We buy equipment for a rice growers' cooperative, whose members now wade into flooded paddies to put down herbicide.
We need a radio-controlled electric airboat that carries liquid herbicide and doses it into the paddy's water. Our depots will lend it to members.

1. Volume: 100 boats a year.
2. Payload: 5 kg of herbicide as thin as water. The dose is set from the dike, up to 0.5 l/min. It goes into the water, not the air, and stops when told to.
3. Fully loaded, it works in 60 mm of water over mud, weed and seedlings.
4. Thrust is 22 N at full throttle. One charge lasts 0.4 hours at 300 W.
5. It runs on our 18 V, 9 Ah slide-on tool packs: 86 x 84 x 123 mm, 1.0 kg, rails 48 mm wide at the neck and 58 mm over the flanges, contacts 34 mm apart. Packs change without tools.
6. It fits a van bay of 1,050 x 520 x 560 mm and weighs at most 8 kg empty, with its pack.
7. One person pulls it full out of the mud with one hand. The lifting point takes 450 N.
8. A stake through the hull must not sink it. It is hosed down after use and works in sun at 40 °C.
9. Borrowers are not trained pilots. Blade tips are shielded at the sides and above. The off switch is at least 400 mm from the blades. Drive and dosing stop when the signal is lost. Control reaches 200 m.
10. Depot mechanics change damaged steering parts, guards and drives with hand tools.
11. Cost aim: 1,500 euros a boat at the works, without the pack, and at most 10,000 euros of tooling in all.
12. The maker is a small drone workshop with two assemblers. It can't pay for injection moulds.

---

**What the water and the lift ask**

1. I budget 6.2 kg dry. Adding up the pieces gives about 7.1 kg, so I float and lift the boat at 7.1 + 5 = 12.1 kg, or 119 N. The 450 N lift is 3.8 times that.
2. The hull is a flat sled, 900 x 420 x 105 mm, with the bow narrowed to 166 mm. Its plan is 0.35 m², so 12.1 litres sink it about 36 mm with the bevelled edges counted. At rest the stern should lie near 48 mm. That leaves 12 mm in the shallowest paddy, too little for a water rudder, so steering is in the air too.

**Thrust inside a van bay**

3. One 305 mm propeller sweeps 0.073 m². Ideal power for 22 N is 22^1.5 / √(2 x 1.2 x 0.073) = 246 W. A 200 mm propeller would need 376 W before any loss. Two 230 mm ones would fit and steer without rudders, but they need a second motor and controller, which would add cost.
4. The outrunner drives the propeller directly. Rated torque of 0.45 N·m at 9,000 rpm is 424 W at the shaft, so the blades must turn 58% of it into ideal thrust power. At 600 rpm/V that torque draws 28 A, inside the 40 A fuse and the 60 A controller. The shaft runs in two 695 bearings, of which the aft one carries the 22 N of thrust.
5. Two rudders stand in the jet on one servo. A rudder 88 mm long, with about 200 mm of its height in a 300 Pa jet, takes about 6.4 N at 35 degrees (force coefficient 1.2), some 35 mm behind its pin. Both ask 0.45 N·m, or 0.5 with friction. The servo is rated at 0.7 and peaks at 2. Its arm and both horns have levers of 34 mm, so the rudders turn exactly as it does.

**A hull that floats with a hole in it**

6. A moulded shell of this size would eat the tooling money and fill up when holed. I take rigid closed-cell foam. The workshop's foam weighs 150 kg/m³, so a solid hull of 30 litres would weigh 4.5 kg of the 8 allowed. Routing 42 cells from below and gluing on a dished bottom brings hull and bottom to about 1.9 kg. The largest cell holds under 0.8 litres, so a stake between the webs costs about 2 mm of draught.
7. Drive, steering and pack hang on two 2 mm plates of 7075, 120 mm apart, in a well. Six 11 mm bars enter from the flanks and clamp the plates with M5 studs. Inserts in the deck would put the lift on their glue; the bars press on foam instead.
8. In a 450 N lift each plate takes 225 N at the handle, 100 mm ahead of the middle of its 72 mm neck: 22,500 N·mm / 1,728 mm³ = 13 MPa. The 16 mm handle bar sees 450 x 120 / 8 / 402 = 17 MPa. A front bar carries about 140 N over 11 x 147 mm of foam, 0.09 MPa on average and up to four times that at the well if it tilts.

**Dosing from below the waterline**

9. The tank sits low for stability, and its sump floor is at 34.5 mm, near the outside water level. Gravity can't empty it there. A peristaltic pump draws through a dip tube and shuts the line when it stops. Each turn moves at most 19.6 mm² x 107 mm = 2.1 ml, or 0.84 l/min at 400 rpm; with the rollers' share taken off it is rated at 0.6.
10. The tank holds 5.4 litres, so 5 leave 7% of air. Duckbill valves at vent and outlet keep herbicide in and paddy water out. All hose is 8 x 5 mm in push-in fittings.

**Keeping current, water and fingers apart**

11. The pack slides onto a dock between the plates. Fuse, relay, controller and motor plug sit on the dock's back, so heavy leads stay short and ahead of the blades. A window beside the pack feeds air to the controller's fins.
12. A thin 5 A branch runs forward through four P-clips to the main switch and a sealed radio box. The switch cuts servo and pump directly and the motor through the relay. It stands about 490 mm ahead of the blades. Each plug on the box has its own pole count.
13. The guard is one polycarbonate band, 96 mm wide, at least 39 mm from the tips. It passes through both side plates and ends on foot plates on the flanks. A wire cage fore and aft costs thrust and welding, and the model below still lacks one.
14. Four magnet pairs of about 9 N hold the cowl, so it lifts off for filling without tools.

**How 100 boats a year are made**

- Hull and bottom: routed foam. Upright inside corners take a cutter's radius.
- Cowl: vacuum-formed ASA, drafted, trimmed on the router. Tank: rotomoulded HDPE with 1.5 degrees of draft. These are the only two moulds.
- Side and foot plates: laser-cut 7075, edges broken, anodised. Bulkhead, tank clamps and pump bracket: laser-cut, bent 5052. Guard brackets: the same in stainless 304.
- Guard: cut flat and bent warm. Rudders: routed phenolic laminate. Radio box lid: routed polycarbonate.
- Dock, servo tray, radio box, switch bracket, mount blocks, hinges and horns: printed PA12, with brass inserts for M3 and M5 threads. Moulds for these would break the tooling limit.
- Bars, rods, grip, pins, posts, spinner nut, hull inserts, necks, dip flange, vent cap, cups and outlet: turned. Tie rod: cut wire. Gasket: laser-cut sponge. Control board: etched and placed.
- Bought: motor, propeller, servo, pump, controller, relay, fuses, switch, receiver, plugs, fittings, hoses, valves, magnets and screws.

**Order of assembly and service**

1. Wire and close the radio box on the bench. Lay the pump into its bracket.
2. Build the motor onto its bulkhead and the power parts onto the dock.
3. Screw tray, dock, drive, handle and rods to the starboard plate, add the cross bars, and close with the port plate.
4. Fit propeller, guard, servo, rudders and tie rod.
5. Glue the hull's bottom, inserts and outlet; fit the pump.
6. Lower the stern module into the well and screw in the six bars from outside.
7. Fit suction hose, foot plates, guard brackets, tank, clamps, radio box and switch; plug in, then add elbows, cowl and pack.

For service, a rudder comes off with its pins and the tie rod's grub screw. The guard, once its four screws are out, is opened by hand and drawn out sideways through its slots. With guard screws, foot plates, leads and suction hose off, the six bars release the whole stern module.

**Against the brief**

1. Volume of 100: no piece needs an injection mould, but that two assemblers can build two boats a week isn't shown; printing and assembly hours must be added up before release.
2. Payload: met, 5.4 litres of room. Dose: 0.6 l/min rated, to be tested, as is drip after stopping. It is set over the radio, through the pump's own driver, and leaves under water through the hull's bottom.
3. Depth of 60 mm: to be tested; about 48 mm expected at the stern at rest.
4. Thrust of 22 N: to be tested. Running time: 300 W x 0.4 h = 120 of the pack's 162 Wh; to be tested.
5. Pack: met; rails open 49 and 59 mm for its 48 and 58, contacts 34 mm apart, and a catch for the pack's own latch, which a hand releases.
6. Size: met, 945 x 468 x 507 mm in a bay of 1,050 x 520 x 560. Mass: about 7.1 kg by estimate without the grille, inside 8 but over my own budget; to be weighed.
7. Lift of 450 N: plates and bar have ample reserve, at 13 and 17 MPa where their alloys yield at about 500 and 275; the foam round the bars is to be proof-loaded.
8. Stake: met. A hole between the webs floods one cell; one where webs cross opens up to four, about 2 litres of some 18 in reserve. Hosing and 40 °C: to be tested. The open motor is meant to get wet and drain.
9. Untrained borrowers: missed; a hand can reach the blades from ahead and from behind. Tips: met at sides and above. Switch distance: met, 490 mm for the 400 asked. Signal loss: the receiver's failsafe, to be tested on every boat. Range: to be tested, with the aerial upright above the bulkhead.
10. Hand tools: met for rudders, guard and drive as drawn, without the grille; a new servo also needs its lead drawn through the loom's clips. The glued hull bottom is patched, not changed.
11. Cost: not costed, nor are the two moulds; both sums must be set against the 1,500 and 10,000 euros before release. One motor, one servo for both rudders, printed small parts and only two moulds serve it.
12. Workshop: met as to injection moulds, of which there are none; sub-assemblies are built on the bench, and the two assemblers' hours are open as under 1.

Weak spots still open: by estimate, a sideways push of about 120 N bends a foot plate's aft post for good, and about 125 N a side plate's top arm. Both are flat plates that can be replaced, but borrowers will lean on them. Plates of 3 mm would take 2.25 times the push and weigh half as much again; either they go in, or the cooperative tells us what push is enough, which we have yet to ask.

The gravest one: the guard is open fore and aft, so a hand can reach the blades, which turn less than 200 mm behind the lifting handle and coast to rest without a brake. Before any boat goes to a depot, a grille that keeps fingers out and unscrews for service must close both ends, and thrust, weight, draught and radio range are to be tested with it on. Still to be worked out are how fine its mesh must be so near the blades, how it gets round side plates, drive and servo, and what holds it.

design.py (build123d, millimetres) builds the pieces and their assembly, and ends with product, the parts list, where each made piece names the folder of its shop programs. Its other words: bodies: what moves as one, the first standing still; joins: how the copies of a body hold; joints: a tree, each at 0 in the pose drawn; loops: pins that close a linkage; cables: drawn only; order: each copy with the way it comes from, and how far; show: about six seconds of the product at work; carries: the load of its use; yearly: how many are made in a year; spec: the ratings, loads, sizes and flows of such a product; turn: leaves its place by turning; drives: what moves each axis; tools: tool points with their payload. Part 1 of 4:

FILE: design.py
"""A radio-controlled electric airboat that doses herbicide into rice paddies.

x runs aft from the bow, y to starboard, z up from the bottom."""

import functools
import math

from build123d import *


# Holes for screws
M3_CLEAR, M3_MEDIUM, M3_INSERT, M4_CLEAR, M5_CLEAR, M5_INSERT, TAPPING_PILOT = 3.2, 3.4, 4, 4.5, 5.5, 6, 2.3
LEAD_IN = 0.3  # the chamfer at the mouth of threads and seats
EDGE_BREAK = 0.3  # round side plates and foot plates and their windows, on both faces

# Hull
HULL_L, HULL_W, DECK = 900, 420, 105
BOW_W, SHOULDER_X, BEVEL = 166, 203, 19
HULL_WALL, BOW_WALL, DECK_SKIN, WEB_T, CELL_R = 12, 16, 8, 6, 10.5  # it is hollowed from below into sealed cells
BOW_WEB_X, BOW_WEB_Y, BEAM_COVER = 114, 40, 5  # a web widens to a beam, with so much foam round each spar and insert in it
BOTTOM_T, BOTTOM_SKIN, DISH_INSET, DISH_PLAY = 20, 10, 23, 0.3  # a dished slab shuts the cells, with its seam at the bevel's edge
WELL_X, WELL_W, WELL_FLOOR = (560, 886), 126, 58  # the stern module stands in it, above the loaded waterline
SCUPPER_D, SCUPPER_Y, SCUPPER_LIP = 16, 36, 0.5  # two drain the well through the transom, and one the sump's pocket
POCKET_R, RELIEF_R, RELIEF_OUT = 9, 9, 3  # corners, and room for the screw heads on the side plates
TANK_PLAY, RIB_R, RIB_X, RIB_Y = 4, 10, (350, 480), (70, 88)  # foam ribs bridge the play, and crush under a large tank
SPAR_X, SPAR_Z = (602, 673, 832), 75
SPAR_D, SPAR_BORE = 11, 10.9  # bars from each flank, snug in the foam
SPAR_HEX, SPAR_HEX_L, SPAR_KEY, SPAR_SOCKET = 5.1, 4, 5, 5  # a socket for a 5 mm key, in a hole a little deeper
SPAR_STUD_L, STUD_THREAD = 20, 12  # M5 studs, half in the spar
END_THREAD = 10  # depth of the M3 threads in the ends of rods and bars
ANCHOR_D, ANCHOR_L, ANCHOR_FLANGE, ANCHOR_LIP, ANCHOR_THREAD = 12, 28, 24, 2, 14
ANCHOR_GROOVES, ANCHOR_GROOVE_W, ANCHOR_ROOT = (9, 15, 21), 3, 9.8  # they key the glue

# Cowl, from the deck up. Rows: x, half width at the skirt, half width at the shoulder, height, fullness of the flank
COWL_ROWS = [
    (65, 50, 43, -6, 0.3), (72, 60, 48, 4, 0.3), (83, 75, 56, 17, 0.35), (100, 92, 68, 30, 0.4),
    (125, 116, 81, 42, 0.4), (155, 140, 94, 52, 0.4), (190, 163, 105, 61, 0.45), (230, 182, 115, 67.5, 0.45),
    (275, 196, 123, 71.5, 0.5), (325, 204, 129, 72, 0.5), (385, 207, 134, 67.5, 0.55), (450, 207, 141, 61, 0.6),
    (520, 207, 151, 53.5, 0.7), (590, 207, 165, 46.5, 0.7), (670, 207, 180, 40, 0.7), (760, 207, 188, 35, 0.7),
]
COWL_WALL, COWL_SKIRT, COWL_BLEND = 1.3, 12, 9  # the wall, and the skirt that is trimmed off
COWL_END, COWL_END_LEAN, COWL_END_R = 743, 5, 5
RECESS_Z, RECESS_X, RECESS_W, RECESS_NOSE, RECESS_R = 40, (358, 596), 158, 60, 40
RECESS_DRAFT, RECESS_LIP_R, RECESS_FOOT_R = 30, 5, 2
COWL_OPENING = [(394, 53, 14), (594, 53, 6), (600, 92, 60), (658, 176, 40), (760, 180, 0)]  # x, y, corner radius
COWL_NOTCH_PLAY, COWL_NOTCH_R = 3, 6  # round the main switch's panel

# Side plates
PLATE_T, PLATE_GAP = 2, 120
PLATE_IN, PLATE_OUT = PLATE_GAP / 2, PLATE_GAP / 2 + PLATE_T
PLATE_TOE, PLATE_WAIST, PLATE_THROAT = (593, 128), (654, 251), (684, 408)
PLATE_FRONT, PLATE_NOTCH_X, PLATE_NOTCH_Z = 588, 606, (98, 124)  # the loom passes the notch
PLATE_BACK, PLATE_END, PLATE_TAIL = 756, 853, 880
ARM_TOP, ARM_UNDER, SILL_Z, TAIL_Z = 466, 422, 100, 103
WINDOW, WINDOW_R = [(640, 478.5), (691, 473.5), (686, 432.5)], 5
SLOT_X, SLOT_Z = (741, 849), (450, 458)
LIGHT_X, LIGHT_Z, LIGHT_R = [(617, 658), (688, 766)], (67, 91), 8  # windows below the deck
HANDLE, HANDLE_R = (620, 488), 14
HANDLE_D, HANDLE_SCREW, HANDLE_TILT = 16, 5, -35  # the bar inside the grip
GRIP_D, GRIP_BORE, GRIP_GROOVES, GRIP_GROOVE_W, GRIP_GROOVE_H = 37, HANDLE_D + 0.1, 6, 4, 2.5
CROSS_RODS, CROSS_ROD_D = [(714, 385), (746, 119)], 6
SPIGOT_D, PEG_D, PILOT_L, PILOT_PLAY = 7, 5, 1.8, 0.2  # cross bars and servo tray enter the plates
PEG_FLOAT = 0.6  # the tray's front peg locates it, and the aft one has so much more room along a slot

# Foot plates and guard
SHEET_T = 2
FOOT_X, FOOT_Z, FOOT_TOP = (558, 875), (58, 106), 129
FOOT_RAMP, FOOT_HEEL = (669, 733), (838, 846)
FOOT_SLOT = [(716, 106.5), (738, 116), (828, 116), (828, 106.5)]
GUARD_X, GUARD_R, GUARD_Z, GUARD_T, GUARD_LEAN = (746, 842), 234, 230, 2, 21
BRACKET_X, BRACKET_W, BRACKET_T, BRACKET_R = (752, 832), 12, 2, 2
BRACKET_LEGS, BRACKET_HOLES = (12, 14), (7, 8)  # on the foot plate and on the guard, from the knee
KNEE_RUN = ((GUARD_R - GUARD_T) * math.cos(math.radians(GUARD_LEAN)) - HULL_W / 2) / math.sin(math.radians(GUARD_LEAN))
KNEE_Z = GUARD_Z - (GUARD_R - GUARD_T) * math.sin(math.radians(GUARD_LEAN)) - KNEE_RUN * math.cos(math.radians(GUARD_LEAN))
GUARD_LEG = KNEE_RUN - 1  # the straight end of the guard

# Propeller drive
PROP_Z, PROP_D, PROP_PITCH, PROP_HUB, PROP_POSE = 270, 305, 152, 10, -18
MOTOR_D, MOTOR_L, MOTOR_PCD, DRIVER_L, STUD_L = 42, 40, 25, 8, 19  # 4240 outrunner, 4 x M3 on 25 mm
INLET_D, INLET_R = 7, 15.5  # four air inlets in the motor's base
BEARING, BEARING_Z = (5, 13, 4), (0, 28)  # two 695, lightly pressed in
BLOCK_X, BLOCK_Z, BLOCK_T, BLOCK_PITCH, BLOCK_BOLTS = (686, PLATE_BACK), (237, 288), 8, 52, 35
BLOCK_MID = (sum(BLOCK_X) / 2, sum(BLOCK_Z) / 2)
BLOCK_SINK_D, BLOCK_SINK_H, BLOCK_WALL, BLOCK_BOSS = 6, 3.5, 3, 14
BULKHEAD_T, BULKHEAD_R, BULKHEAD_LEG, BULKHEAD_EYE, BULKHEAD_BOLT, BULKHEAD_INLET = 3, 3, 50, 12, M3_MEDIUM, INLET_D + 1
SPINNER_D, SPINNER_L, SPINNER_NOSE, SPINNER_THREAD, TOMMY_D, TOMMY_Z = 13, 17, 5, 9, 2.5, 12.5
SPINNER_CORE_D, SPINNER_CORE_L = 5, 14  # the thread's core hole runs on past the cross hole
PROP_WASHER = (6.4, 12, 1.6)  # ISO 7089
DRIVER_D, DRIVER_TEETH, DRIVER_TOOTH_H = 18, 24, 0.5  # the driver's serrated face grips the hub
PROP_X = PLATE_BACK + MOTOR_L + DRIVER_L

# Steering
PIN_X, PIN_Y, HINGE_Z = 860, PLATE_OUT, (124, 429)
STEER, SERVO_THROW = 35, 45  # full rudder as set on the transmitter, and all that the servo can do
PIN_D, PIN_L, PIN_CLIPS, KNUCKLE_R = 3, 35, 31.6, 5  # an E-clip at each end of a pin
PIN_BORE, LEAF_BORE = 3.1, 3.3  # reamed in the fork, sintered in the leaf
LEAF_X, LEAF_T, LEAF_H, LEAF_SCREW, LEAF_KNUCKLE = (-18, -6), 6, 24, (-12.5, 7.5), 11.2  # inside the side plate
FORK_X, FORK_H, FORK_GAP, FORK_WEB, FORK_SCREW = (-3, 9), 31, 12, 5.5, (3, 10.5)
RUDDER_OFF = 12.5  # from the pin to the rudder's inner face
RUDDER = [(857, 107), (933, 107), (945, 118), (945, 439), (934, 452), (864, 463), (857, 457)]
CRANK, CRANK_T = 34, 3  # servo arm and rudder horns alike
HORN_L, HORN_H, HORN_T, HORN_SCREW = 36, 12, 3, 12.5  # inside the rudder
POST_D, POST_H, POST_ROD_Z, POST_STEM, POST_STEM_L = 6, 9, 3, 2.9, 5
CLIP_GROOVE_D, CLIP_GROOVE_W, CLIP_D, CLIP_T = 2.3, 0.65, 6, 0.6  # DIN 6799
TIE_D, TIE_L = 2, 135
SERVO, SERVO_HOLES, SERVO_OFFSET, SERVO_TOP = (40, 20, 39), (49, 10), 10, 117  # standard servo, 25-tooth spline
SERVO_DROP, SERVO_EAR_T = 27, 3  # the case below its ears
SERVO_LEAD_Z, SERVO_GROMMET = 83, (5, 3)  # where the lead leaves its front end
SERVO_SEAT = SERVO_TOP - SERVO[2] + SERVO_DROP
TRAY_X, TRAY_Z, TRAY_BEAM, TRAY_CHEEK, TRAY_BOSS, PEG_PITCH = PIN_X - SERVO_OFFSET, 94, (8, 10), 6, (14, 12), 24
TRAY_NOTCH_Y, TRAY_NOTCH_W, TRAY_BOW = 30, 8, 6  # the servo's lead passes the front beam here, clear of the inserts
TRAY_BEAM_X = [TRAY_X + side * SERVO_HOLES[0] / 2 for side in (-1, 1)]

# Battery and its dock: 18 V slide pack, rails 48 at the neck and 58 over the flanges
DOCK_X, BATTERY_Z = 692, 127
BATTERY, RAIL_H, RAIL_NECK, RAIL_W, RAIL_FLANGE, RAIL_TOP = (86, 84, 123), 15, 48, 58, 6.5, 100
RAIL_PLAY, LATCH_Z, LATCH_W, LATCH_BARB = 0.5, 92, 16, 2
DOCK_Z, DOCK_T, DOCK_CHEEK, DOCK_SCREWS = (122, 236), 4, (16, 8), [(701, 131), (701, 185)]
TERMINAL_Z, TERMINAL_H, BLADE_Y, TERMINAL_SCREW, SLEEVE_D, SLEEVE_L = 134, 14, 17, 6, 10, 7
SHELF_L, SHELF_Y, SHELF_RIB_Y = 46, (-33, 30), -7
ESC, ESC_AT, ESC_HOLES = (20, 36, 56), (16, 188), 44
AIR_Y, VANE_R, VANE_T, VANE_NOTCH = (43, 53), 20, 2, (7, 9)  # a window beside the battery, and a vane to the controller's fins
FUSE, FUSE_AT, FUSE_HOLES = (16, 30, 36), (-32, 168), 38
RELAY, RELAY_AT, RELAY_HOLES = (24, 28, 28), (-33, 212), 36  # it switches the motor's current beside the controller
BOSS_D, BOSS_H, BOSS_FLOOR = 7, 6, 1.5
PLUG, PLUG_PITCH = (30, 22, 10), 7
PLUG_AT = (732, ESC_AT[0], DOCK_Z[1] - DOCK_T - PLUG[2] / 2)  # under the shelf, so that the leads are too short to reach the blades
AERIAL_AT, AERIAL_D, AERIAL_L = (732, -25, BLOCK_Z[1]), 6, 62  # upright, above the bulkhead
MAST_D, MAST_SEAT, MAST_SLOT = 11, 12, 3.4

# Main switch, on the starboard deck and half a metre ahead of the blades. It feeds the radio box and the relay's coil
SWITCH, SWITCH_AT, SWITCH_HOLE, SWITCH_PLAY = (17, 29, 20), (308, 178, 120), 12.3, 0.3
PANEL, PANEL_BASE, PANEL_SCREWS = (56, 4, 34), (110, 52, 3), (31, -10)
PANEL_SHIFT, SWITCH_PLUG_AT = 15, (361, 137, DECK + PANEL_BASE[2] + PLUG[2] / 2)

# The loom between stern module and foredeck, in four P-clips
LOOP_BORE, LOOP_D, LOOP_W, LOOP_TAB, LOOP_REACH = 13, 16, 12, 2, 14
LOOP_SCREWS, LOOM_X, LOOM_R, LOOM_PITCH = [(628, 124), (668, 124)], 586, 20, 4.1

# Radio box, on the deck under the cowl's nose
BOX, BOX_AT, BOX_WALL, BOX_R, BOX_POST = (72, 104, 44), (225, 20), 3, 5.5, 11
BOX_SCREWS = (BOX[0] - BOX_POST, BOX[1] - BOX_POST)
BOX_EARS, BOX_EAR_W, BOX_EAR_T = [(-45, -21), (45, -21)], 16, 4
PORTS, PORT_Z, PORT_HOLE = {"supply": -31.5, "pump": -10.5, "throttle": 10.5, "servo": 31.5}, 32, 12.3  # M8 sockets with M12 x 1 barrels
# Each port has a pole count of its own, so that no plug enters another's socket. Pin circle, pin, and the pins' angles
PORT_CODES = {"supply": (3.4, 1, (-16, 53, 127, 196)), "pump": (4.2, 1, (-30, 30, 90, 150, 210)), "throttle": (4.2, 0.6, (-10, 40, 90, 140, 190, 270)), "servo": (3.4, 1, (0, 90, 180))}
PORT_PIN_L, PORT_PIN_PLAY = 4, 0.1
PORT_BARREL, PORT_BACK, PORT_NOSE, PORT_PLUG_L, PORT_NUT_H = 11, 7, 6, 34, 3
PORT_SEAL, PORT_SEAT = (12, 16, 1.2), 1  # a rubber washer, and its thickness when tight
SMA_Z, SMA_D, SMA_HOLE, SMA_BARREL, SMA_BACK, SMA_NOSE, SMA_PLUG_L, SMA_NUT_H = 17, 6.35, 6.5, 11, 7, 4, 16, 2  # SMA, 1/4-36
GASKET_T, GASKET_W, LID_T, LID_SPACER = 3, 4, 5, (3.2, 6, 2)  # the spacers stop the lid with the foam a third squeezed
BOARD, BOARD_R, BOARD_Y, BOARD_HOLES, BOARD_Z = (58, 70, 1.6), 2, -4, (50, 62), 9
RECEIVER = (36, 12, 22)
RECEIVER_Y = (BOX[1] - RECEIVER[1]) / 2 - BOX_WALL
SOCKETS = {"supply": (-17, -22), "pump": (-17, -4), "throttle": (-17, 13), "servo": (-17, 22), "receiver": (0, 29)}  # on the board

# Tank; only its raised top is in view
TANK_X, TANK_W, TANK_Z, TANK_PARTING = (285, 571), 220, (44, 131), 88  # 5.4 litres, for 5 of liquid
TANK_WALL, TANK_R, TANK_ROOT_R, TANK_DRAFT = 2.5, 7, 2, 1.5
TURRET_X, TURRET_W, TURRET_TOP, TURRET_R = 396, 102, DECK + RECESS_Z, 14
SEAMS = [((446, -35), (474, 0)), ((446, 35), (474, 0)), ((478, 14), (518, 17))]  # the fine lines on its top
SEAM_W, SEAM_H, SEAM_DRAFT = 2.4, 0.5, 60
KEEL_X, KEEL_W, KEEL_Z, KEEL_PLAY = 320, 90, 32, 3  # the sump
FILLER_X, FILLER_HOLE, FILLER_BORE, FILLER_FLANGE = 318, 40, 33, 48
FILLER_THREAD, FILLER_PITCH, FILLER_H, FILLER_ROOT, FILLER_RELIEF = 45, 4, 24, 39.6, (2, 8)  # GL45 neck
STRAINER_SEAT, STRAINER_RIM = 36, 1.5  # flush in the neck, so that the liner seals on the neck itself
LINER_T, LINER_SQUEEZE, CAP_SKIRT = 2, 0.4, 20
VENT_AT, VENT_D, VENT_H, VENT_HOLE, VENT_THREAD = (555, -36), 15, 13, 13, 10
VENT_CAP_D, VENT_CAP_H, VENT_CAP_L, VENT_BORE, VENT_RELIEF = 18, 9, 9, 1.5, (8.4, 2)
VENT_PITCH, VENT_CAP_TIP, VENT_TAP = 1, 0.6, 10
DIP_AT, FLANGE_D, FLANGE_T, FLANGE_BOSS, FLANGE_H = (532, 22), 23, 4, 13, 7
FLANGE_HOLE, FLANGE_BORE = 14, 8.1
CLAMP_X, CLAMP_Y, CLAMP_W, CLAMP_BAR, CLAMP_T, CLAMP_R = (415, 535), (55, 117.5, 166), 28, 20, 3, 3
PAD, PAD_Y, PAD_SQUEEZE = (20, 20, 6), 92, 2
CLAMP_Z = TANK_Z[1] + PAD[2] - PAD_SQUEEZE  # the underside of the arms
ANCHOR_Y, MAGNET_Y, COWL_MAGNET, CLAMP_MAGNET = 143, 69, (15, 5), (10, 2)  # a pair pulls 9 N, so the cowl lifts off by its aft edges
CUP_D, CUP_H, CUP_SHANK, CUP_SHANK_H = 26, 8.6, 20, 4
CUP_FLOOR, CUP_STEP, CUP_SEAT, CUP_BORE, CUP_FUNNEL = 2.6, 4.4, 10.2, 16.2, 3

# Dosing: 8 x 5 tube in push-in fittings
TUBE_D, TUBE_BORE, HOSE_R = 8, 5, 30
ELBOW_Z, ELBOW_D, ELBOW_LEG, ELBOW_SEAT, DROP_X = 176, 14, 23, 7, 579
DIP_END = KEEL_Z + 6
PUMP_AT, PUMP_R, PUMP_TRACK, PUMP_T, PUMP_PORT, PUMP_SEAT = (776, 88), 28, 17, 28, 31, 19
PUMP_MOTOR, PUMP_SCREWS, ROLLER_D, ROLLER_R = (37, 58), 48, 10, 13.5  # the rollers squeeze the shut tube's walls by a sixth
PUMP_BRACKET_W, PUMP_BRACKET_TOP, PUMP_BRACKET_FOOT, PUMP_BRACKET_T = 60, 96, 20, 2
PUMP_GLAND, PUMP_GLAND_Y = (7, 3), 52  # where the lead leaves the motor's side, from the pump's face
PUMP_GLAND_WAY = Vector(-1, 0, 0).rotate(Axis.Y, 30)  # forward and up, clear of the front screw
PUMP_FACE = DIP_AT[1] - PUMP_T / 2
PUMP_FEET, PUMP_FEET_Y = 46, -5
OUTLET_X, OUTLET_D, OUTLET_H, OUTLET_FLANGE, OUTLET_LIP, OUTLET_BORE = 692, 16, WELL_FLOOR, 28, 2, 7
FITTING_THREAD, FITTING_PITCH, FITTING_L, FITTING_D, FITTING_H = 10, 1, 6, 16, 24
FITTING_PORT = PUMP_AT[1] - PUMP_TRACK - OUTLET_H  # in line with the pump's lower port
VALVE_RIM, VALVE_GAP = (8.8, 3), 2.5  # the outlet's fitting and the vent's cap each squeeze a valve's rim by a sixth
VALVE_SEAT, VENT_SEAT = OUTLET_H - FITTING_L - VALVE_GAP, VENT_H - VENT_CAP_L - VALVE_GAP

LOW = (Align.CENTER, Align.CENTER, Align.MIN)
HIGH = (Align.CENTER, Align.CENTER, Align.MAX)
SIDES = (-1, 1)  # port, starboard


def round_corners(corners):
    """Inside a sketch: gives the corner nearest to each (x, y, radius) its radius."""
    for x, y, radius in corners:
        if radius:
            fillet(vertices().sort_by_distance((x, y, 0))[0], radius)


def rounded_outline(corners):
    """A face through corners (x, y, radius)."""
    with BuildSketch() as outline:
        with BuildLine():
            Polyline([corner[:2] for corner in corners], close=True)
        make_face()
        round_corners(corners)
    return outline.sketch


def tangent_point(point, centre, radius, side):
    """Where a line from point touches a circle; side 1 is anticlockwise from the point."""
    reach = Vector(point) - Vector(centre)
    return Vector(centre) + (reach.normalized() * radius).rotate(Axis.Z, side * math.degrees(math.acos(radius / reach.length)))


def bent_section(points, thickness, radius):
    """The section of a bent strip whose middle runs through points."""
    with BuildSketch() as section:
        with BuildLine():
            FilletPolyline(points, radius=radius + thickness / 2)
        trace(line_width=thickness)
    return section.sketch


def turned_section(points):
    """The half section (radius, z) of a round piece."""
    with BuildSketch(Plane.XZ) as section:
        with BuildLine():
            Polyline(points, close=True)
        make_face()
    return section.sketch


def cuboid(x, y, z, mode=Mode.ADD):
    """Inside a part: a block between the limits x, y and z."""
    add(Solid.make_box(abs(x[1] - x[0]), abs(y[1] - y[0]), abs(z[1] - z[0]), Plane((min(x), min(y), min(z)))), mode=mode)


def bore(at, along, d, depth, mode=Mode.SUBTRACT):
    """Inside a part: a round hole, or a round boss, from a point along a direction."""
    add(Solid.make_cylinder(d / 2, depth, Plane(at, z_dir=along)), mode=mode)


def lead_in(at, along, d):
    """Inside a part: the chamfer at a hole's mouth."""
    add(Solid.make_cone(d / 2 + LEAD_IN, d / 2, LEAD_IN, Plane(at, z_dir=along)), mode=Mode.SUBTRACT)


def seat(at, along, d, depth):
    """Inside a part: a hole that something is pushed or screwed into."""
    bore(at, along, d, depth)
    lead_in(at, along, d)


def tapped(at, along, d, pitch, depth):
    """Inside a part: a blind thread, with the core hole 2 pitches deeper."""
    seat(at, along, d, depth)
    bore(at, along, d - pitch, depth + 2 * pitch)


# Hull and cowl

HULL_PLAN = [(0, -BOW_W / 2), (SHOULDER_X, -HULL_W / 2), (HULL_L, -HULL_W / 2), (HULL_L, HULL_W / 2), (SHOULDER_X, HULL_W / 2), (0, BOW_W / 2)]
BOX_PLANE = Plane((*BOX_AT, DECK), x_dir=(0, -1, 0), z_dir=(0, 0, 1))  # its sockets face starboard
CLAMP_FEET = [(x, side * ANCHOR_Y, DECK) for side in SIDES for x in CLAMP_X]
BOX_FEET = [tuple(BOX_PLANE.from_local_coords(at)) for at in BOX_EARS]
PANEL_FEET = [(SWITCH_AT[0] + side * PANEL_SCREWS[0], SWITCH_AT[1] + PANEL_SCREWS[1], DECK) for side in SIDES]
PUMP_FOOT_SCREWS = [(PUMP_AT[0] + side * PUMP_FEET / 2, PUMP_FEET_Y, WELL_FLOOR) for side in SIDES]
ANCHORS = CLAMP_FEET + BOX_FEET + PANEL_FEET + PUMP_FOOT_SCREWS
OUTLET_AT = (OUTLET_X, DIP_AT[1])
SUMP_SCUPPER = (TANK_X[1] - SCUPPER_D / 2, 0)
TRANSOM_SCUPPERS = [(HULL_L, side * SCUPPER_Y, WELL_FLOOR + SCUPPER_LIP + SCUPPER_D / 2) for side in SIDES]


def hull_pockets():
    """Outline and floor of each pocket in the hull"""
    def plan(x, width):
        with BuildSketch() as pocket:
            with Locations((sum(x) / 2, 0)):
                RectangleRounded(x[1] - x[0], width, POCKET_R)
        return pocket.sketch

    ends = (TANK_X[0] - TANK_PLAY, TANK_X[1] + TANK_PLAY)
    ribs = [Vector(x, side * (TANK_W / 2 + RIB_R)) for x in RIB_X for side in SIDES]
    ribs += [Vector(x + end * RIB_R, side * y) for x, y, end in zip(TANK_X, RIB_Y, SIDES) for side in SIDES]
    with BuildSketch() as tank:
        add(plan(ends, TANK_W + 2 * TANK_PLAY))
        with Locations(ribs):
            Circle(RIB_R, mode=Mode.SUBTRACT)
        wall_ends = [vertex for edge in tank.edges().filter_by(GeomType.LINE) for vertex in edge.vertices()]
        fillet([vertex for vertex in wall_ends if min((Vector(vertex) - rib).length for rib in ribs) < RIB_R + 0.1], POCKET_R)
    with BuildSketch() as well:
        add(plan(WELL_X, WELL_W))
        with Locations([(x, side * (WELL_W / 2 + RELIEF_OUT - RELIEF_R)) for x in (TRAY_BEAM_X[0], WELL_X[1] - RELIEF_R) for side in SIDES]):
            Circle(RELIEF_R)
    return {
        "tank pocket": (tank.sketch, TANK_Z[0]),
        "sump pocket": (plan((KEEL_X - TANK_PLAY - TANK_ROOT_R, ends[1]), KEEL_W + 2 * TANK_PLAY), KEEL_Z - KEEL_PLAY),
        "stern well": (well.sketch, WELL_FLOOR),
    }


def hull_outline(inset=0, radius=0):
    """The hull from above, so far inside its flanks."""
    with BuildSketch() as outline:
        Polygon(*HULL_PLAN, align=None)
        if inset:
            offset(amount=-inset, kind=Kind.INTERSECTION)
        if radius:
            fillet(outline.vertices(), radius)
    return outline.sketch


def halfway(a, b):
    return [a, (a + b) / 2, b]


def hull_lanes():
    """Rows of cells: the x of the webs across them, their limits in y, and their ceiling"""
    tank, sump, well = TANK_W / 2 + TANK_PLAY, KEEL_W / 2 + TANK_PLAY, WELL_W / 2
    front, back, box = PANEL_FEET[0][0], TANK_X[1] + TANK_PLAY + WEB_T / 2, BOX_FEET[0][0]
    bare, covered = DECK - DECK_SKIN, DECK - WEB_T  # under cowl and tank the skin is as thin as a web
    middle = [
        ([0, BOW_WEB_X, box, front], BOW_WEB_Y - WEB_T / 2, bare),
        (halfway(front, SUMP_SCUPPER[0]), sump, KEEL_Z - KEEL_PLAY - WEB_T),
        ([*halfway(back, OUTLET_X), *(at[0] for at in PUMP_FOOT_SCREWS), HULL_L], well, WELL_FLOOR - DECK_SKIN),
    ]
    flank = [
        ([0, BOW_WEB_X], BOW_WEB_Y + WEB_T / 2, HULL_W / 2, bare),
        ([BOW_WEB_X, box, front], BOW_WEB_Y + WEB_T / 2, tank, covered),
        (halfway(front, back), sump + WEB_T, tank, TANK_Z[0] - WEB_T),
        ([BOW_WEB_X, box, front], tank + WEB_T, HULL_W / 2, bare),
        ([front, PANEL_FEET[1][0], *halfway(*CLAMP_X), SPAR_X[0]], tank + WEB_T, HULL_W / 2, covered),
        ([SPAR_X[0], *halfway(*SPAR_X[1:]), HULL_L], well + RELIEF_OUT + WEB_T, HULL_W / 2, bare),
    ]
    return [(webs, (-half, half), z) for webs, half, z in middle] + [(webs, sorted((side * a, side * b)), z) for side in SIDES for webs, a, b, z in flank]


def hull_cells():
    """Outline, start and ceiling of each cut from below. A cell beside a beam takes two, the upper one shorter"""
    inside, beam_z = hull_outline(HULL_WALL), SPAR_Z - SPAR_D / 2 - BEAM_COVER
    held = [(x, y, ANCHOR_D) for x, y, z in ANCHORS] + [(x, side * ANCHOR_Y, SPAR_D) for x in SPAR_X for side in SIDES]
    held += [(*OUTLET_AT, OUTLET_D), (*SUMP_SCUPPER, SCUPPER_D)]

    def plan(x0, x1, y):
        x0 = max(x0, BOW_WALL)
        with BuildSketch() as cell:
            with Locations(((x0 + x1) / 2, sum(y) / 2)):
                Rectangle(x1 - x0, y[1] - y[0])
            add(inside, mode=Mode.INTERSECT)
            fillet(cell.vertices(), CELL_R)
        return cell.sketch

    cuts = []
    for webs, y, ceiling in hull_lanes():
        half = {x: next((d / 2 + BEAM_COVER for at_x, at_y, d in held if abs(at_x - x) < 1 and y[0] < at_y < y[1]), WEB_T / 2) for x in webs}
        for a, b in zip(webs, webs[1:]):
            stepped = ceiling > beam_z and half[a] + half[b] > WEB_T
            if stepped:
                cuts.append((plan(a + WEB_T / 2, b - WEB_T / 2, y), BOTTOM_SKIN, beam_z))
            cuts.append((plan(a + half[a], b - half[b], y), beam_z if stepped else BOTTOM_SKIN, ceiling))
    return cuts


def make_hull():
    """Its webs stand in the bottom's dish. Each cell is sealed by itself, so a hole floods one only."""
    outline, spigot, pockets, cells = hull_outline(), hull_outline(DISH_INSET + DISH_PLAY, CELL_R), hull_pockets(), hull_cells()
    with BuildPart() as hull:
        extrude(outline.moved(Pos(Z=BOTTOM_T)), DECK - BOTTOM_T, dir=(0, 0, 1))
        extrude(spigot.moved(Pos(Z=BOTTOM_SKIN)), BOTTOM_T - BOTTOM_SKIN, dir=(0, 0, 1))
        for plan, floor in pockets.values():
            extrude(plan.moved(Pos(Z=floor)), DECK, dir=(0, 0, 1), mode=Mode.SUBTRACT)
        for plan, start, ceiling in cells:
            extrude(plan.moved(Pos(Z=start)), ceiling - start, dir=(0, 0, 1), mode=Mode.SUBTRACT)
        for x in SPAR_X:
            bore((x, -HULL_W / 2, SPAR_Z), (0, 1, 0), SPAR_BORE, HULL_W)
        with Locations(ANCHORS):
            CounterBoreHole(ANCHOR_D / 2, ANCHOR_FLANGE / 2, ANCHOR_LIP, ANCHOR_L)
        bore((*OUTLET_AT, 0), (0, 0, 1), OUTLET_D, WELL_FLOOR)
        bore((*SUMP_SCUPPER, 0), (0, 0, 1), SCUPPER_D, KEEL_Z)
        for at in TRANSOM_SCUPPERS:
            bore(at, (-1, 0, 0), SCUPPER_D, HULL_L - WELL_X[1])
    return hull.part


def make_hull_bottom():
    """Bonded to wall and webs with waterproof, gap-filling glue; a bead round the dish's wall shuts the play at each web's end.
    Afloat, the water in the sump's pocket stands level with the paddy's."""
    outline, dish = hull_outline(), hull_outline(DISH_INSET, CELL_R)
    with BuildPart() as bottom:
        extrude(outline, BOTTOM_T, dir=(0, 0, 1))
        chamfer(bottom.faces().sort_by(Axis.Z)[0].edges(), BEVEL)
        extrude(dish.moved(Pos(Z=BOTTOM_SKIN)), BOTTOM_T, dir=(0, 0, 1), mode=Mode.SUBTRACT)
        bore((*OUTLET_AT, 0), (0, 0, 1), OUTLET_D, BOTTOM_SKIN)
        bore((*OUTLET_AT, 0), (0, 0, 1), OUTLET_FLANGE, OUTLET_LIP)
        bore((*SUMP_SCUPPER, 0), (0, 0, 1), SCUPPER_D, BOTTOM_SKIN)
    return bottom.part


def make_hull_insert():
    """A flanged nylon anchor, bonded in the foam"""
    r, flange, play = ANCHOR_D / 2 - 0.1, ANCHOR_FLANGE / 2 - 0.1, 0.5
    with BuildPart() as anchor:
        revolve(turned_section([(0, 0), (flange, 0), (flange, -ANCHOR_LIP), (r, -ANCHOR_LIP), (r, play + 1 - ANCHOR_L), (r - 1, play - ANCHOR_L), (0, play - ANCHOR_L)]))
        with BuildSketch(Plane.XZ):
            with Locations([(ANCHOR_ROOT / 2, -z) for z in ANCHOR_GROOVES]):
                Rectangle(r, ANCHOR_GROOVE_W, align=(Align.MIN, Align.CENTER))
        revolve(mode=Mode.SUBTRACT)
        tapped((0, 0, 0), (0, 0, -1), 4, 0.7, ANCHOR_THREAD)
    return anchor.part


SPAR_L = HULL_W / 2 - PLATE_OUT


def make_spar():
    """Its stud clamps a side plate at z = 0. The far end has a hexagon socket, and under it the thread for a foot plate's screw"""
    with BuildPart() as spar:
        Cylinder(SPAR_D / 2, SPAR_L, align=LOW)
        chamfer(spar.edges().filter_by(GeomType.CIRCLE), LEAD_IN)
        tapped((0, 0, 0), (0, 0, 1), 5, 0.8, STUD_THREAD)
        seat((0, 0, SPAR_L), (0, 0, -1), SPAR_KEY, SPAR_SOCKET)
        with Locations((0, 0, SPAR_L - SPAR_SOCKET)):
            Cone(0, SPAR_KEY / 2, 0.3 * SPAR_KEY, align=HIGH, mode=Mode.SUBTRACT)
        tapped((0, 0, SPAR_L - SPAR_SOCKET), (0, 0, -1), 3, 0.5, END_THREAD)
        with BuildSketch(Plane.XY.offset(SPAR_L)):
            RegularPolygon(SPAR_HEX / 2, 6, major_radius=False)
        extrude(amount=-SPAR_HEX_L, mode=Mode.SUBTRACT)
    return spar.part


def cowl_section(row, inset):
    """One row of the cowl: two curved flanks, blended shoulders and a flat top."""
    x, base, shoulder, top, full = COWL_ROWS[row]
    before, after = COWL_ROWS[max(row - 1, 0)], COWL_ROWS[min(row + 1, len(COWL_ROWS) - 1)]
    flare, rise = ((after[i] - before[i]) / (after[0] - before[0]) for i in (1, 3))
    base, shoulder, top = base - inset * math.hypot(1.1, flare), shoulder - inset * 0.3, top - inset * math.hypot(1, rise)
    foot, crease = Vector(x, base, -COWL_SKIRT), Vector(x, shoulder, top)
    middle = (foot + crease) / 2
    belly = middle + (Vector(x, base, top) - middle) * full
    blend = min(COWL_BLEND, (belly - crease).length * 0.45)
    flank_end, top_end = crease + (belly - crease).normalized() * blend, crease - Vector(0, blend, 0)
    port = lambda *points: [Vector(p.X, -p.Y, p.Z) for p in points]
    return Face(Wire([
        Edge.make_bezier(foot, belly, flank_end),
        Edge.make_bezier(flank_end, crease, top_end),
        Edge.make_line(top_end, *port(top_end)),
        Edge.make_bezier(*port(top_end, crease, flank_end)),
        Edge.make_bezier(*port(flank_end, belly, foot)),
        Edge.make_line(*port(foot), foot),
    ]))


def recess_outline(z, grow):
    half, nose, back = RECESS_W / 2 + grow, RECESS_X[0] + RECESS_NOSE, RECESS_X[1] + grow
    with BuildSketch(Plane.XY.offset(z)) as outline:
        with BuildLine():
            EllipticalCenterArc((nose, 0), RECESS_NOSE + grow, half, start_angle=90, arc_size=180)
            FilletPolyline((nose, half), (back, half), (back, -half), (nose, -half), radius=RECESS_R + grow)
        make_face()
    return outline.sketch


@functools.cache
def cowl_body(inset=0):
    """The cowl's outer shape as a solid; inset by its wall, the plug that it is formed over."""
    draft, lean, floor = math.radians(RECESS_DRAFT), math.radians(COWL_END_LEAN), RECESS_Z - inset
    sections = [cowl_section(row, inset) for row in range(len(COWL_ROWS))]
    recess = [recess_outline(floor + up, inset * math.tan(math.pi / 4 - draft / 2) + up * math.tan(draft)) for up in (0, 45)]
    with BuildPart() as body:
        loft(sections)
        split(bisect_by=Plane((COWL_END - inset, 0, 0), z_dir=(-math.cos(lean), 0, -math.sin(lean))))
        tail = body.faces().filter_by(GeomType.PLANE).sort_by(Axis.X)[-1]
        fillet([edge for edge in tail.edges() if edge.center().Z > 0], COWL_END_R - inset)
        loft(recess, ruled=True, mode=Mode.SUBTRACT)
        fillet([edge for edge in body.edges(Select.LAST) if edge.bounding_box().min.Z > floor + 1], RECESS_LIP_R - inset)
        fillet(body.faces().filter_by(Plane.XY).sort_by(Axis.Z)[-1].edges(), RECESS_FOOT_R + inset)
    return body.part


def cowl_opening():
    """What is trimmed out for the tank's top and the stern module."""
    return rounded_outline([(x, -y, r) for x, y, r in COWL_OPENING] + COWL_OPENING[::-1])


def cowl_notch():
    """What is trimmed out of the starboard flank for the main switch"""
    with BuildSketch() as notch:
        with Locations((SWITCH_AT[0], SWITCH_AT[1] - COWL_NOTCH_PLAY)):
            RectangleRounded(PANEL[0] + 2 * COWL_NOTCH_PLAY, HULL_W / 2 - SWITCH_AT[1] + 2 * COWL_NOTCH_R, COWL_NOTCH_R, align=(Align.CENTER, Align.MIN))
    return notch.sketch


def make_cowl():
    """It comes off for filling. Its two aft edges beside the battery stand 40 above the bare deck and are its grips: 25 N there lift it."""
    outside, inside, trims = cowl_body(), cowl_body(COWL_WALL), (cowl_opening(), cowl_notch())
    with BuildPart() as cowl:
        add(outside)
        split(bisect_by=Plane.XY)
        add(inside, mode=Mode.SUBTRACT)
        for trim in trims:
            extrude(trim, 100, both=True, mode=Mode.SUBTRACT)
    return cowl.part



HANDLE_SCREWS = [(HANDLE[0] + side * HANDLE_SCREW * math.cos(math.radians(HANDLE_TILT)), HANDLE[1] + side * HANDLE_SCREW * math.sin(math.radians(HANDLE_TILT))) for side in SIDES]
BLOCK_SCREWS = [(BLOCK_MID[0] + side * BLOCK_PITCH / 2, PROP_Z) for side in SIDES]
LEAF_SCREWS = [(PIN_X + LEAF_SCREW[0], z + side * LEAF_SCREW[1]) for z in HINGE_Z for side in SIDES]
SPARS = [(x, SPAR_Z) for x in SPAR_X]
TRAY_SCREWS = [(x, TRAY_Z) for x in TRAY_BEAM_X]
TRAY_PEGS = [(TRAY_X + side * PEG_PITCH / 2, TRAY_Z) for side in SIDES]


def make_side_plate():
    """Lies flat: its x is the boat's x, its y the boat's height."""
    low_lug, high_lug = HINGE_Z[0] + 14, HINGE_Z[1] - 15
    corners = [
        (*PLATE_TOE, 2), (PLATE_NOTCH_X, PLATE_NOTCH_Z[1], 6), (PLATE_NOTCH_X, PLATE_NOTCH_Z[0], 6), (PLATE_FRONT, PLATE_NOTCH_Z[0], 6),
        (PLATE_FRONT, WELL_FLOOR, 6), (PLATE_TAIL, WELL_FLOOR, 6), (PLATE_TAIL, TAIL_Z, 2),  # below the deck
        (PLATE_END, TAIL_Z, 2.5), (PLATE_END, low_lug, 3), (841, low_lug, 4), (826, SILL_Z, 4),
        (781, SILL_Z, 8), (PLATE_BACK, 150, 40), (PLATE_BACK, ARM_UNDER, 22), (835, ARM_UNDER, 4),
        (841, high_lug, 3), (PLATE_END, high_lug, 2), (PLATE_END, ARM_TOP, 7),
    ]
    window = rounded_outline([(x, z, WINDOW_R) for x, z in WINDOW])
    with BuildPart() as plate:
        with BuildSketch():
            with BuildLine():
                top = Line(corners[-1][:2], tangent_point(corners[-1][:2], HANDLE, HANDLE_R, 1))
                horn = Line(PLATE_THROAT, tangent_point(PLATE_THROAT, HANDLE, HANDLE_R, -1))
                ThreePointArc(top @ 1, (HANDLE[0] - HANDLE_R, HANDLE[1]), horn @ 1)
                ThreePointArc(PLATE_THROAT, PLATE_WAIST, PLATE_TOE)
                Polyline([corner[:2] for corner in corners])
            make_face()
            round_corners(corners + [(*PLATE_THROAT, 20)])
            add(window, mode=Mode.SUBTRACT)
            with Locations((sum(SLOT_X) / 2, sum(SLOT_Z) / 2)):
                RectangleRounded(SLOT_X[1] - SLOT_X[0], SLOT_Z[1] - SLOT_Z[0], 2.5, mode=Mode.SUBTRACT)
            for x in LIGHT_X:
                with Locations((sum(x) / 2, sum(LIGHT_Z) / 2)):
                    RectangleRounded(x[1] - x[0], LIGHT_Z[1] - LIGHT_Z[0], LIGHT_R, mode=Mode.SUBTRACT)
        extrude(amount=PLATE_T)
        chamfer(plate.faces().filter_by(Plane.XY).edges(), EDGE_BREAK)
        with BuildSketch():
            with Locations(HANDLE_SCREWS + CROSS_RODS + BLOCK_SCREWS + DOCK_SCREWS + LEAF_SCREWS):
                Circle(M3_CLEAR / 2)
            for points, d in (
                (SPARS[:2], SPIGOT_D + PILOT_PLAY), (SPARS[2:], M5_CLEAR), (TRAY_PEGS[:1], PEG_D + PILOT_PLAY), (TRAY_SCREWS, M3_MEDIUM), (LOOP_SCREWS, M4_CLEAR),
            ):
                with Locations(points):
                    Circle(d / 2)
            with Locations(TRAY_PEGS[1]):
                SlotCenterToCenter(PEG_FLOAT, PEG_D + PILOT_PLAY)
        extrude(amount=PLATE_T, mode=Mode.SUBTRACT)
    return plate.part


FOOT_SCREWS = SPARS + [(x, KNEE_Z - BRACKET_HOLES[0]) for x in BRACKET_X]


def make_foot_plate():
    """Stands on the hull's flank and carries one end of the guard."""
    outline = rounded_outline([
        (FOOT_X[0], FOOT_Z[0], 30), (FOOT_X[1], FOOT_Z[0], 14), (FOOT_X[1], FOOT_Z[1], 7), (FOOT_HEEL[1], FOOT_Z[1], 6),
        (FOOT_HEEL[0], FOOT_TOP, 2), (FOOT_RAMP[1], FOOT_TOP, 15), (FOOT_RAMP[0], FOOT_Z[1], 15), (FOOT_X[0], FOOT_Z[1], 16),
    ])
    slot = rounded_outline([(x, z, r) for (x, z), r in zip(FOOT_SLOT, (2.2, 8, 4, 4))])
    with BuildPart() as plate:
        with BuildSketch():
            add(outline)
            add(slot, mode=Mode.SUBTRACT)
        extrude(amount=SHEET_T)
        chamfer(plate.faces().filter_by(Plane.XY).edges(), EDGE_BREAK)
        with Locations(FOOT_SCREWS):
            Hole(M3_CLEAR / 2)
    return plate.part


def make_cross_bar():
    """Its spigots enter the side plates, and the studs of two spars draw the plates onto its shoulders"""
    with BuildPart() as bar:
        Cylinder(SPAR_D / 2, PLATE_GAP)
        chamfer(bar.edges().filter_by(GeomType.CIRCLE), LEAD_IN)
        Cylinder(SPIGOT_D / 2, PLATE_GAP + 2 * PILOT_L)
        chamfer([edge for edge in bar.edges().filter_by(GeomType.CIRCLE) if abs(edge.center().Z) > PLATE_IN + 1], LEAD_IN)
        for side in SIDES:
            tapped((0, 0, side * (PLATE_IN + PILOT_L)), (0, 0, -side), 5, 0.8, STUD_THREAD)
    return bar.part


def make_cross_rod():
    with BuildPart() as rod:
        Cylinder(CROSS_ROD_D / 2, PLATE_GAP)
        chamfer(rod.edges().filter_by(GeomType.CIRCLE), 0.3)
        for side in SIDES:
            tapped((0, 0, side * PLATE_IN), (0, 0, -side), 3, 0.5, END_THREAD)
    return rod.part


def make_handle_bar():
    """Two screws in each end keep it from turning."""
    with BuildPart() as bar:
        Cylinder(HANDLE_D / 2, PLATE_GAP)
        chamfer(bar.edges().filter_by(GeomType.CIRCLE), 0.5)
        for side in SIDES:
            for across in SIDES:
                tapped((across * HANDLE_SCREW, 0, side * PLATE_IN), (0, 0, -side), 3, 0.5, END_THREAD)
    return bar.part


GRIP_PITCH = PLATE_GAP / (GRIP_GROOVES + 1)


def make_grip():
    with BuildPart() as grip:
        with BuildSketch(Plane.XZ):
            with Locations((GRIP_BORE / 2, 0)):
                Rectangle((GRIP_D - GRIP_BORE) / 2, PLATE_GAP, align=(Align.MIN, Align.CENTER))
            with Locations((GRIP_D / 2, 0)), GridLocations(1, GRIP_PITCH, 1, GRIP_GROOVES):
                Rectangle(2 * GRIP_GROOVE_H, GRIP_GROOVE_W, mode=Mode.SUBTRACT)
        revolve()
    return grip.part


def make_guard():
    """One strip round the propeller, which stays open fore and aft; its ends are straight. Its axis is z, its crown at +y."""
    r, lean = GUARD_R - GUARD_T / 2, math.radians(GUARD_LEAN)
    width, hole = GUARD_X[1] - GUARD_X[0], KNEE_RUN - BRACKET_HOLES[1]
    outward = [Vector(side * math.cos(lean), -math.sin(lean)) for side in SIDES]
    down = [Vector(-side * math.sin(lean), -math.cos(lean)) for side in SIDES]
    with BuildPart() as guard:
        with BuildSketch():
            with BuildLine():
                CenterArc((0, 0), r, -GUARD_LEAN, 180 + 2 * GUARD_LEAN)
                for out, way in zip(outward, down):
                    Line(out * r, out * r + way * GUARD_LEG)
            trace(line_width=GUARD_T)
        extrude(amount=width, dir=(0, 0, 1))
        for out, way in zip(outward, down):
            for x in BRACKET_X:
                bore(out * (r - GUARD_T) + way * hole + Vector(0, 0, x - GUARD_X[0]), out, M3_CLEAR, 2 * GUARD_T)
    return guard.part


def make_guard_bracket():
    """Lies behind foot plate and guard. The knee is at the origin; it leans toward +z along +x."""
    lean = math.radians(GUARD_LEAN)
    way, normal = Vector(math.cos(lean), 0, math.sin(lean)), Vector(-math.sin(lean), 0, math.cos(lean))
    tip = way * BRACKET_LEGS[1] - normal * BRACKET_T / 2
    section = bent_section([(-BRACKET_LEGS[0], -BRACKET_T / 2), (BRACKET_T / 2 * math.tan(lean / 2), -BRACKET_T / 2), (tip.X, tip.Z)], BRACKET_T, BRACKET_R)
    with BuildPart() as bracket:
        extrude(Plane.XZ * section, BRACKET_W / 2, both=True)
        bore((-BRACKET_HOLES[0], 0, 0), (0, 0, -1), M3_CLEAR, BRACKET_T)
        bore(way * BRACKET_HOLES[1], -normal, M3_CLEAR, BRACKET_T)
    return bracket.part


# Propeller drive

MOTOR_SCREWS = [(i * MOTOR_PCD / 8 ** 0.5, j * MOTOR_PCD / 8 ** 0.5) for i in SIDES for j in SIDES]

def make_mount_block():
    """A damping spacer between bulkhead and side plate. Its face z = 0 lies on the side plate, and is hollowed between two ribs."""
    length, height, seat_y = BLOCK_X[1] - BLOCK_X[0], BLOCK_Z[1] - BLOCK_Z[0], PROP_Z - BLOCK_MID[1]
    seats, bolts = [(side * BLOCK_PITCH / 2, seat_y) for side in SIDES], [(0, side * BLOCK_BOLTS / 2) for side in SIDES]
    with BuildPart() as block:
        with BuildSketch():
            RectangleRounded(length, height, 3)
        extrude(amount=-BLOCK_T)
        with BuildSketch():
            RectangleRounded(length - 2 * BLOCK_WALL, height - 2 * BLOCK_WALL, 2)
            Rectangle(BLOCK_WALL, height, mode=Mode.SUBTRACT)
            with Locations((0, seat_y)):
                Rectangle(length, BLOCK_WALL, mode=Mode.SUBTRACT)
            with Locations(seats + bolts):
                Circle(BLOCK_BOSS / 2, mode=Mode.SUBTRACT)
        extrude(amount=BLOCK_WALL - BLOCK_T, mode=Mode.SUBTRACT)
        with Locations(bolts):
            CounterBoreHole(M3_CLEAR / 2, BLOCK_SINK_D / 2, BLOCK_SINK_H)
        for x, y in seats:
            seat((x, y, 0), (0, 0, -1), M3_INSERT, BLOCK_T)
    return block.part


BULKHEAD_HALF = PLATE_IN - BLOCK_T


def bulkhead_openings():
    """For the motor's shaft, screws and cooling air, about its axis. The top inlet is open to the edge"""
    with BuildSketch() as openings:
        Circle(BULKHEAD_EYE / 2)
        with Locations(MOTOR_SCREWS):
            Circle(M3_CLEAR / 2)
        with PolarLocations(INLET_R, 4):
            Circle(BULKHEAD_INLET / 2)
        with Locations((0, INLET_R)):
            Rectangle(BULKHEAD_INLET, BULKHEAD_INLET, align=(Align.CENTER, Align.MIN))
    return openings.sketch


def make_bulkhead():
    """A channel between the blocks. The motor's face is z = 0, its axis at the origin, and the legs stand toward +z."""
    mid, drop, openings = BULKHEAD_HALF - BULKHEAD_T / 2, PROP_Z - BLOCK_MID[1], bulkhead_openings()
    section = bent_section([(-mid, BULKHEAD_LEG), (-mid, BULKHEAD_T / 2), (mid, BULKHEAD_T / 2), (mid, BULKHEAD_LEG)], BULKHEAD_T, BULKHEAD_R)
    with BuildPart() as bulkhead:
        extrude(Plane.XZ.offset(drop) * section, (BLOCK_Z[1] - BLOCK_Z[0]) / 2, both=True)
        extrude(openings, BULKHEAD_T, dir=(0, 0, 1), mode=Mode.SUBTRACT)
        for side in SIDES:
            bore((-BULKHEAD_HALF, side * BLOCK_BOLTS / 2 - drop, PLATE_BACK - BLOCK_MID[0]), (1, 0, 0), BULKHEAD_BOLT, 2 * BULKHEAD_HALF)
    return bulkhead.part


def make_motor_stator():
    """Base, bearing tube and twelve wound teeth"""
    with BuildPart() as stator:
        Cylinder(MOTOR_D / 2, 5, align=LOW)
        with PolarLocations(INLET_R, 4):
            Cylinder(INLET_D / 2, 5, align=LOW, mode=Mode.SUBTRACT)
        with Locations(MOTOR_SCREWS):
            Hole(3 / 2)
        Cylinder(8.5, BEARING_Z[1] + BEARING[2], align=LOW)
        with BuildSketch(Plane.XY.offset(11)):
            Circle(17.5)
            Circle(16, mode=Mode.SUBTRACT)
            with PolarLocations(17, 12, 15):
                Rectangle(4, 1.6, mode=Mode.SUBTRACT)
            with PolarLocations(12.3, 12):
                Rectangle(8.4, 2.4)
        extrude(amount=19)
        with Locations((0, 0, 20.5)), PolarLocations(12.8, 12):
            Box(5, 4.8, 23)
        Hole(11 / 2)
        for z, way in ((BEARING_Z[0], 1), (BEARING_Z[1] + BEARING[2], -1)):
            seat((0, 0, z), (0, 0, way), BEARING[1] - 0.005, BEARING[2])
    return stator.part


def make_motor_rotor():
    """Bell with fourteen magnets, 5 mm shaft, serrated propeller driver and left-hand M6 stud."""
    r, seat = MOTOR_D / 2, MOTOR_L + DRIVER_L
    section = turned_section([
        (0, -2.5), (2.2, -2.5), (2.5, -2.2), (2.5, -0.75), (2, -0.75), (2, 0), (2.5, 0), (2.5, 32), (3.5, 32), (3.5, 35),
        (r - 1.5, 35), (r - 1.5, 6), (r, 6), (r, MOTOR_L - 3), (r - 3, MOTOR_L), (DRIVER_D / 2, MOTOR_L), (DRIVER_D / 2, seat), (3, seat),
        (3, seat + STUD_L - 0.6), (2.4, seat + STUD_L), (0, seat + STUD_L),
    ])
    with BuildPart() as rotor:
        revolve(section)
        with Locations((0, 0, 20.5)), PolarLocations(18.9, 14):
            Box(1.8, 6, 20)
        with Locations((0, 0, 35)), PolarLocations(13.5, 6):
            Cylinder(3.5, 5, align=LOW, mode=Mode.SUBTRACT)
        with Locations((0, 0, seat)), PolarLocations(DRIVER_D / 2, DRIVER_TEETH):
            Box(DRIVER_D / 2, DRIVER_TOOTH_H * 2 ** 0.5, DRIVER_TOOTH_H * 2 ** 0.5, rotation=(45, 0, 0), mode=Mode.SUBTRACT)
    return rotor.part


BLADE = [(5, 12, 7), (20, 14, 6), (38, 20, 4), (60, 25, 3), (90, 24, 2.4), (120, 18, 1.8), (140, 12, 1.4), (PROP_D / 2, 5, 1)]  # radius, chord, thickness


def make_propeller():
    """12 x 6 inch, right-hand. The blades lie along x; it blows toward +z when it turns clockwise as seen from there."""
    sections = []
    for r, chord, thick in BLADE:
        twist = min(math.degrees(math.atan(PROP_PITCH / (2 * math.pi * r))), r)
        with BuildSketch(Plane((r, 0, PROP_HUB / 2), x_dir=Vector(0, 1, 0).rotate(Axis.X, twist), z_dir=(1, 0, 0))) as section:
            with BuildLine():
                Bezier((-chord / 2, 0), (-chord / 2, 0.5 * thick), (chord / 4, 0.5 * thick), (chord / 2, 0))
                Bezier((chord / 2, 0), (chord / 4, -0.8 * thick), (-chord / 2, -0.8 * thick), (-chord / 2, 0))
            make_face()
        sections.append(section.sketch)
    with BuildPart() as propeller:
        blade = loft(sections)
        add(blade.rotate(Axis.Z, 180))
        Cylinder(10, PROP_HUB, align=LOW)
        Hole(6.1 / 2)
    return propeller.part


def make_spinner_nut():
    """Tightened with a pin through its cross hole. Its thread is left-hand, so the propeller's drag, or a blow on a blade, tightens it."""
    with BuildPart() as nut:
        Cylinder(SPINNER_D / 2, SPINNER_L, align=LOW)
        fillet(nut.edges().sort_by(Axis.Z)[-1], SPINNER_NOSE)
        seat((0, 0, 0), (0, 0, 1), 6, SPINNER_THREAD)
        bore((0, 0, 0), (0, 0, 1), SPINNER_CORE_D, SPINNER_CORE_L)
        with Locations((0, 0, SPINNER_CORE_L)):
            Cone(SPINNER_CORE_D / 2, 0, 0.3 * SPINNER_CORE_D, align=LOW, mode=Mode.SUBTRACT)
        bore((-SPINNER_D / 2, 0, TOMMY_Z), (1, 0, 0), TOMMY_D, SPINNER_D)
    return nut.part


# Steering. Hinge pieces are drawn for starboard, about the pin, and turned over for port

FORK_SCREWS = [(PIN_X + FORK_SCREW[0], z + side * FORK_SCREW[1]) for z in HINGE_Z for side in SIDES]
HORN_SCREWS = [(PIN_X + CRANK + side * HORN_SCREW, HINGE_Z[0]) for side in SIDES]


def make_rudder():
    outline = rounded_outline([(x, z, 3) for x, z in RUDDER])
    with BuildPart() as rudder:
        with BuildSketch():
            add(outline)
            with Locations(FORK_SCREWS + HORN_SCREWS):
                Circle(M3_CLEAR / 2, mode=Mode.SUBTRACT)
        extrude(amount=SHEET_T)
    return rudder.part


def make_hinge_leaf():
    """Bolted inside the side plate; its knuckle stands behind the plate's edge."""
    face, back = -PLATE_T, -PLATE_T - LEAF_T
    with BuildPart() as leaf:
        cuboid(LEAF_X, (back, face), (-LEAF_H / 2, LEAF_H / 2))
        fillet(leaf.edges().filter_by(Axis.Y), 2)
        with BuildSketch():
            Circle(KNUCKLE_R)
            Polygon((LEAF_X[1] - 1, back), (LEAF_X[1] + 2, back), (3, -4), (0, 0), (-KNUCKLE_R, 0), (LEAF_X[1], face), (LEAF_X[1] - 1, face), align=None)
        extrude(amount=LEAF_KNUCKLE / 2, both=True)
        Hole(LEAF_BORE / 2)
        for side in SIDES:
            lead_in((0, 0, side * LEAF_KNUCKLE / 2), (0, 0, -side), LEAF_BORE)
            bore((LEAF_SCREW[0], face, side * LEAF_SCREW[1]), (0, -1, 0), M3_CLEAR, LEAF_T)
    return leaf.part


def make_hinge_fork():
    """Carries the rudder outboard of the side plate; the pin passes through both lugs."""
    with BuildPart() as fork:
        with BuildSketch():
            with BuildLine():
                front, back = (Line((x, RUDDER_OFF), tangent_point((x, RUDDER_OFF), (0, 0), KNUCKLE_R, -side)) for x, side in zip(FORK_X, SIDES))
                ThreePointArc(front @ 1, (0, -KNUCKLE_R), back @ 1)
                Line(front @ 0, back @ 0)
            make_face()
        extrude(amount=FORK_H / 2, both=True)
        cuboid((-10, 10), (-10, RUDDER_OFF - FORK_WEB), (-FORK_GAP / 2, FORK_GAP / 2), Mode.SUBTRACT)
        chamfer([edge for edge in fork.edges().filter_by(GeomType.CIRCLE) if abs(edge.center().Z) < FORK_GAP], 2 * LEAD_IN)
        Hole(PIN_BORE / 2)
        for side in SIDES:
            lead_in((0, 0, side * FORK_H / 2), (0, 0, -side), PIN_BORE)
            seat((FORK_SCREW[0], RUDDER_OFF, side * FORK_SCREW[1]), (0, -1, 0), M3_INSERT, 7.5)
    return fork.part


def make_hinge_pin():
    """With a clip off it slides out, and the rudder comes away."""
    with BuildPart() as pin:
        Cylinder(PIN_D / 2, PIN_L)
        chamfer(pin.edges().filter_by(GeomType.CIRCLE), LEAD_IN)
        with BuildSketch(Plane.XZ):
            with Locations((CLIP_GROOVE_D / 2, 0)), GridLocations(1, PIN_CLIPS + CLIP_GROOVE_W, 1, 2):
                Rectangle(PIN_D, CLIP_GROOVE_W, align=(Align.MIN, Align.CENTER))
        revolve(mode=Mode.SUBTRACT)
    return pin.part


def make_rudder_horn():
    """Its eye is at the origin, straight behind the hinge pin."""
    with BuildPart() as horn:
        cuboid((-HORN_L / 2, HORN_L / 2), (RUDDER_OFF - HORN_T, RUDDER_OFF), (-HORN_H / 2, HORN_H / 2))
        fillet(horn.edges().filter_by(Axis.Y), HORN_H / 2 - 0.5)
        with BuildSketch():
            Circle(KNUCKLE_R)
            Polygon((-KNUCKLE_R, 0), (KNUCKLE_R, 0), (7, RUDDER_OFF - HORN_T), (-7, RUDDER_OFF - HORN_T), align=None)
        extrude(amount=CRANK_T / 2, both=True)
        Hole((POST_STEM + 0.3) / 2)
        for side in SIDES:
            lead_in((0, 0, side * CRANK_T / 2), (0, 0, -side), POST_STEM + 0.3)
            bore((side * HORN_SCREW, RUDDER_OFF, 0), (0, -1, 0), M3_CLEAR, HORN_T)
    return horn.part


POST_CLIP = CRANK_T + 0.35  # from the post's shoulder to the clip


def make_swivel_post():
    """Turns in arm or horn, and holds the tie rod under a grub screw."""
    r, stem, groove = POST_D / 2, POST_STEM / 2, CLIP_GROOVE_D / 2
    section = turned_section([
        (0, POST_H), (r - 0.3, POST_H), (r, POST_H - 0.3), (r, 0), (stem, 0), (stem, -POST_CLIP), (groove, -POST_CLIP), (groove, -POST_CLIP - CLIP_GROOVE_W),
        (stem, -POST_CLIP - CLIP_GROOVE_W), (stem, 0.3 - POST_STEM_L), (stem - 0.3, -POST_STEM_L), (0, -POST_STEM_L),
    ])
    with BuildPart() as post:
        revolve(section)
        tapped((0, 0, POST_H), (0, 0, -1), 3, 0.5, POST_H - POST_ROD_Z)
        bore((0, -r, POST_ROD_Z), (0, 1, 0), TIE_D + 0.05, POST_D)
    return post.part


def make_tie_rod():
    with BuildPart() as rod:
        Cylinder(TIE_D / 2, TIE_L)
    return rod.part


def make_servo():
    """The case, with the output's axis at the origin and its top at z = 0."""
    length, width, height = SERVO
    x, ear = (-SERVO_OFFSET - length / 2, length / 2 - SERVO_OFFSET), SERVO_SEAT - SERVO_TOP
    with BuildPart() as servo:
        cuboid(x, (-width / 2, width / 2), (-height, -2.5))
        fillet(servo.edges().filter_by(Axis.Z), 2)
        chamfer(servo.faces().sort_by(Axis.Z)[-1].edges(), 1.2)
        with BuildSketch(Plane.XY.offset(-2.5)):
            Circle(8)
            with Locations((-10, 0)):
                Circle(5)
        extrude(amount=2.5)
        with BuildSketch(Plane.XY.offset(ear)):
            with Locations((-SERVO_OFFSET, 0)):
                RectangleRounded(length + 16, width, 2)
                with GridLocations(*SERVO_HOLES, 2, 2):
                    Circle(3.4 / 2, mode=Mode.SUBTRACT)
        extrude(amount=SERVO_EAR_T)
        with BuildSketch(Plane.XZ):
            Polygon((x[0] - 7, ear + SERVO_EAR_T), (x[1] + 7, ear + SERVO_EAR_T), (x[1], ear + 8), (x[0], ear + 8), align=None)
        extrude(amount=0.8, both=True)
        bore((x[0], 0, SERVO_LEAD_Z - SERVO_TOP), (-1, 0, 0), *SERVO_GROMMET, Mode.ADD)
        bore((0, 0, 0), (0, 0, -1), 6.1, 4)
        bore((0, 0, -4), (0, 0, -1), 14.4, 3.2)
    return servo.part
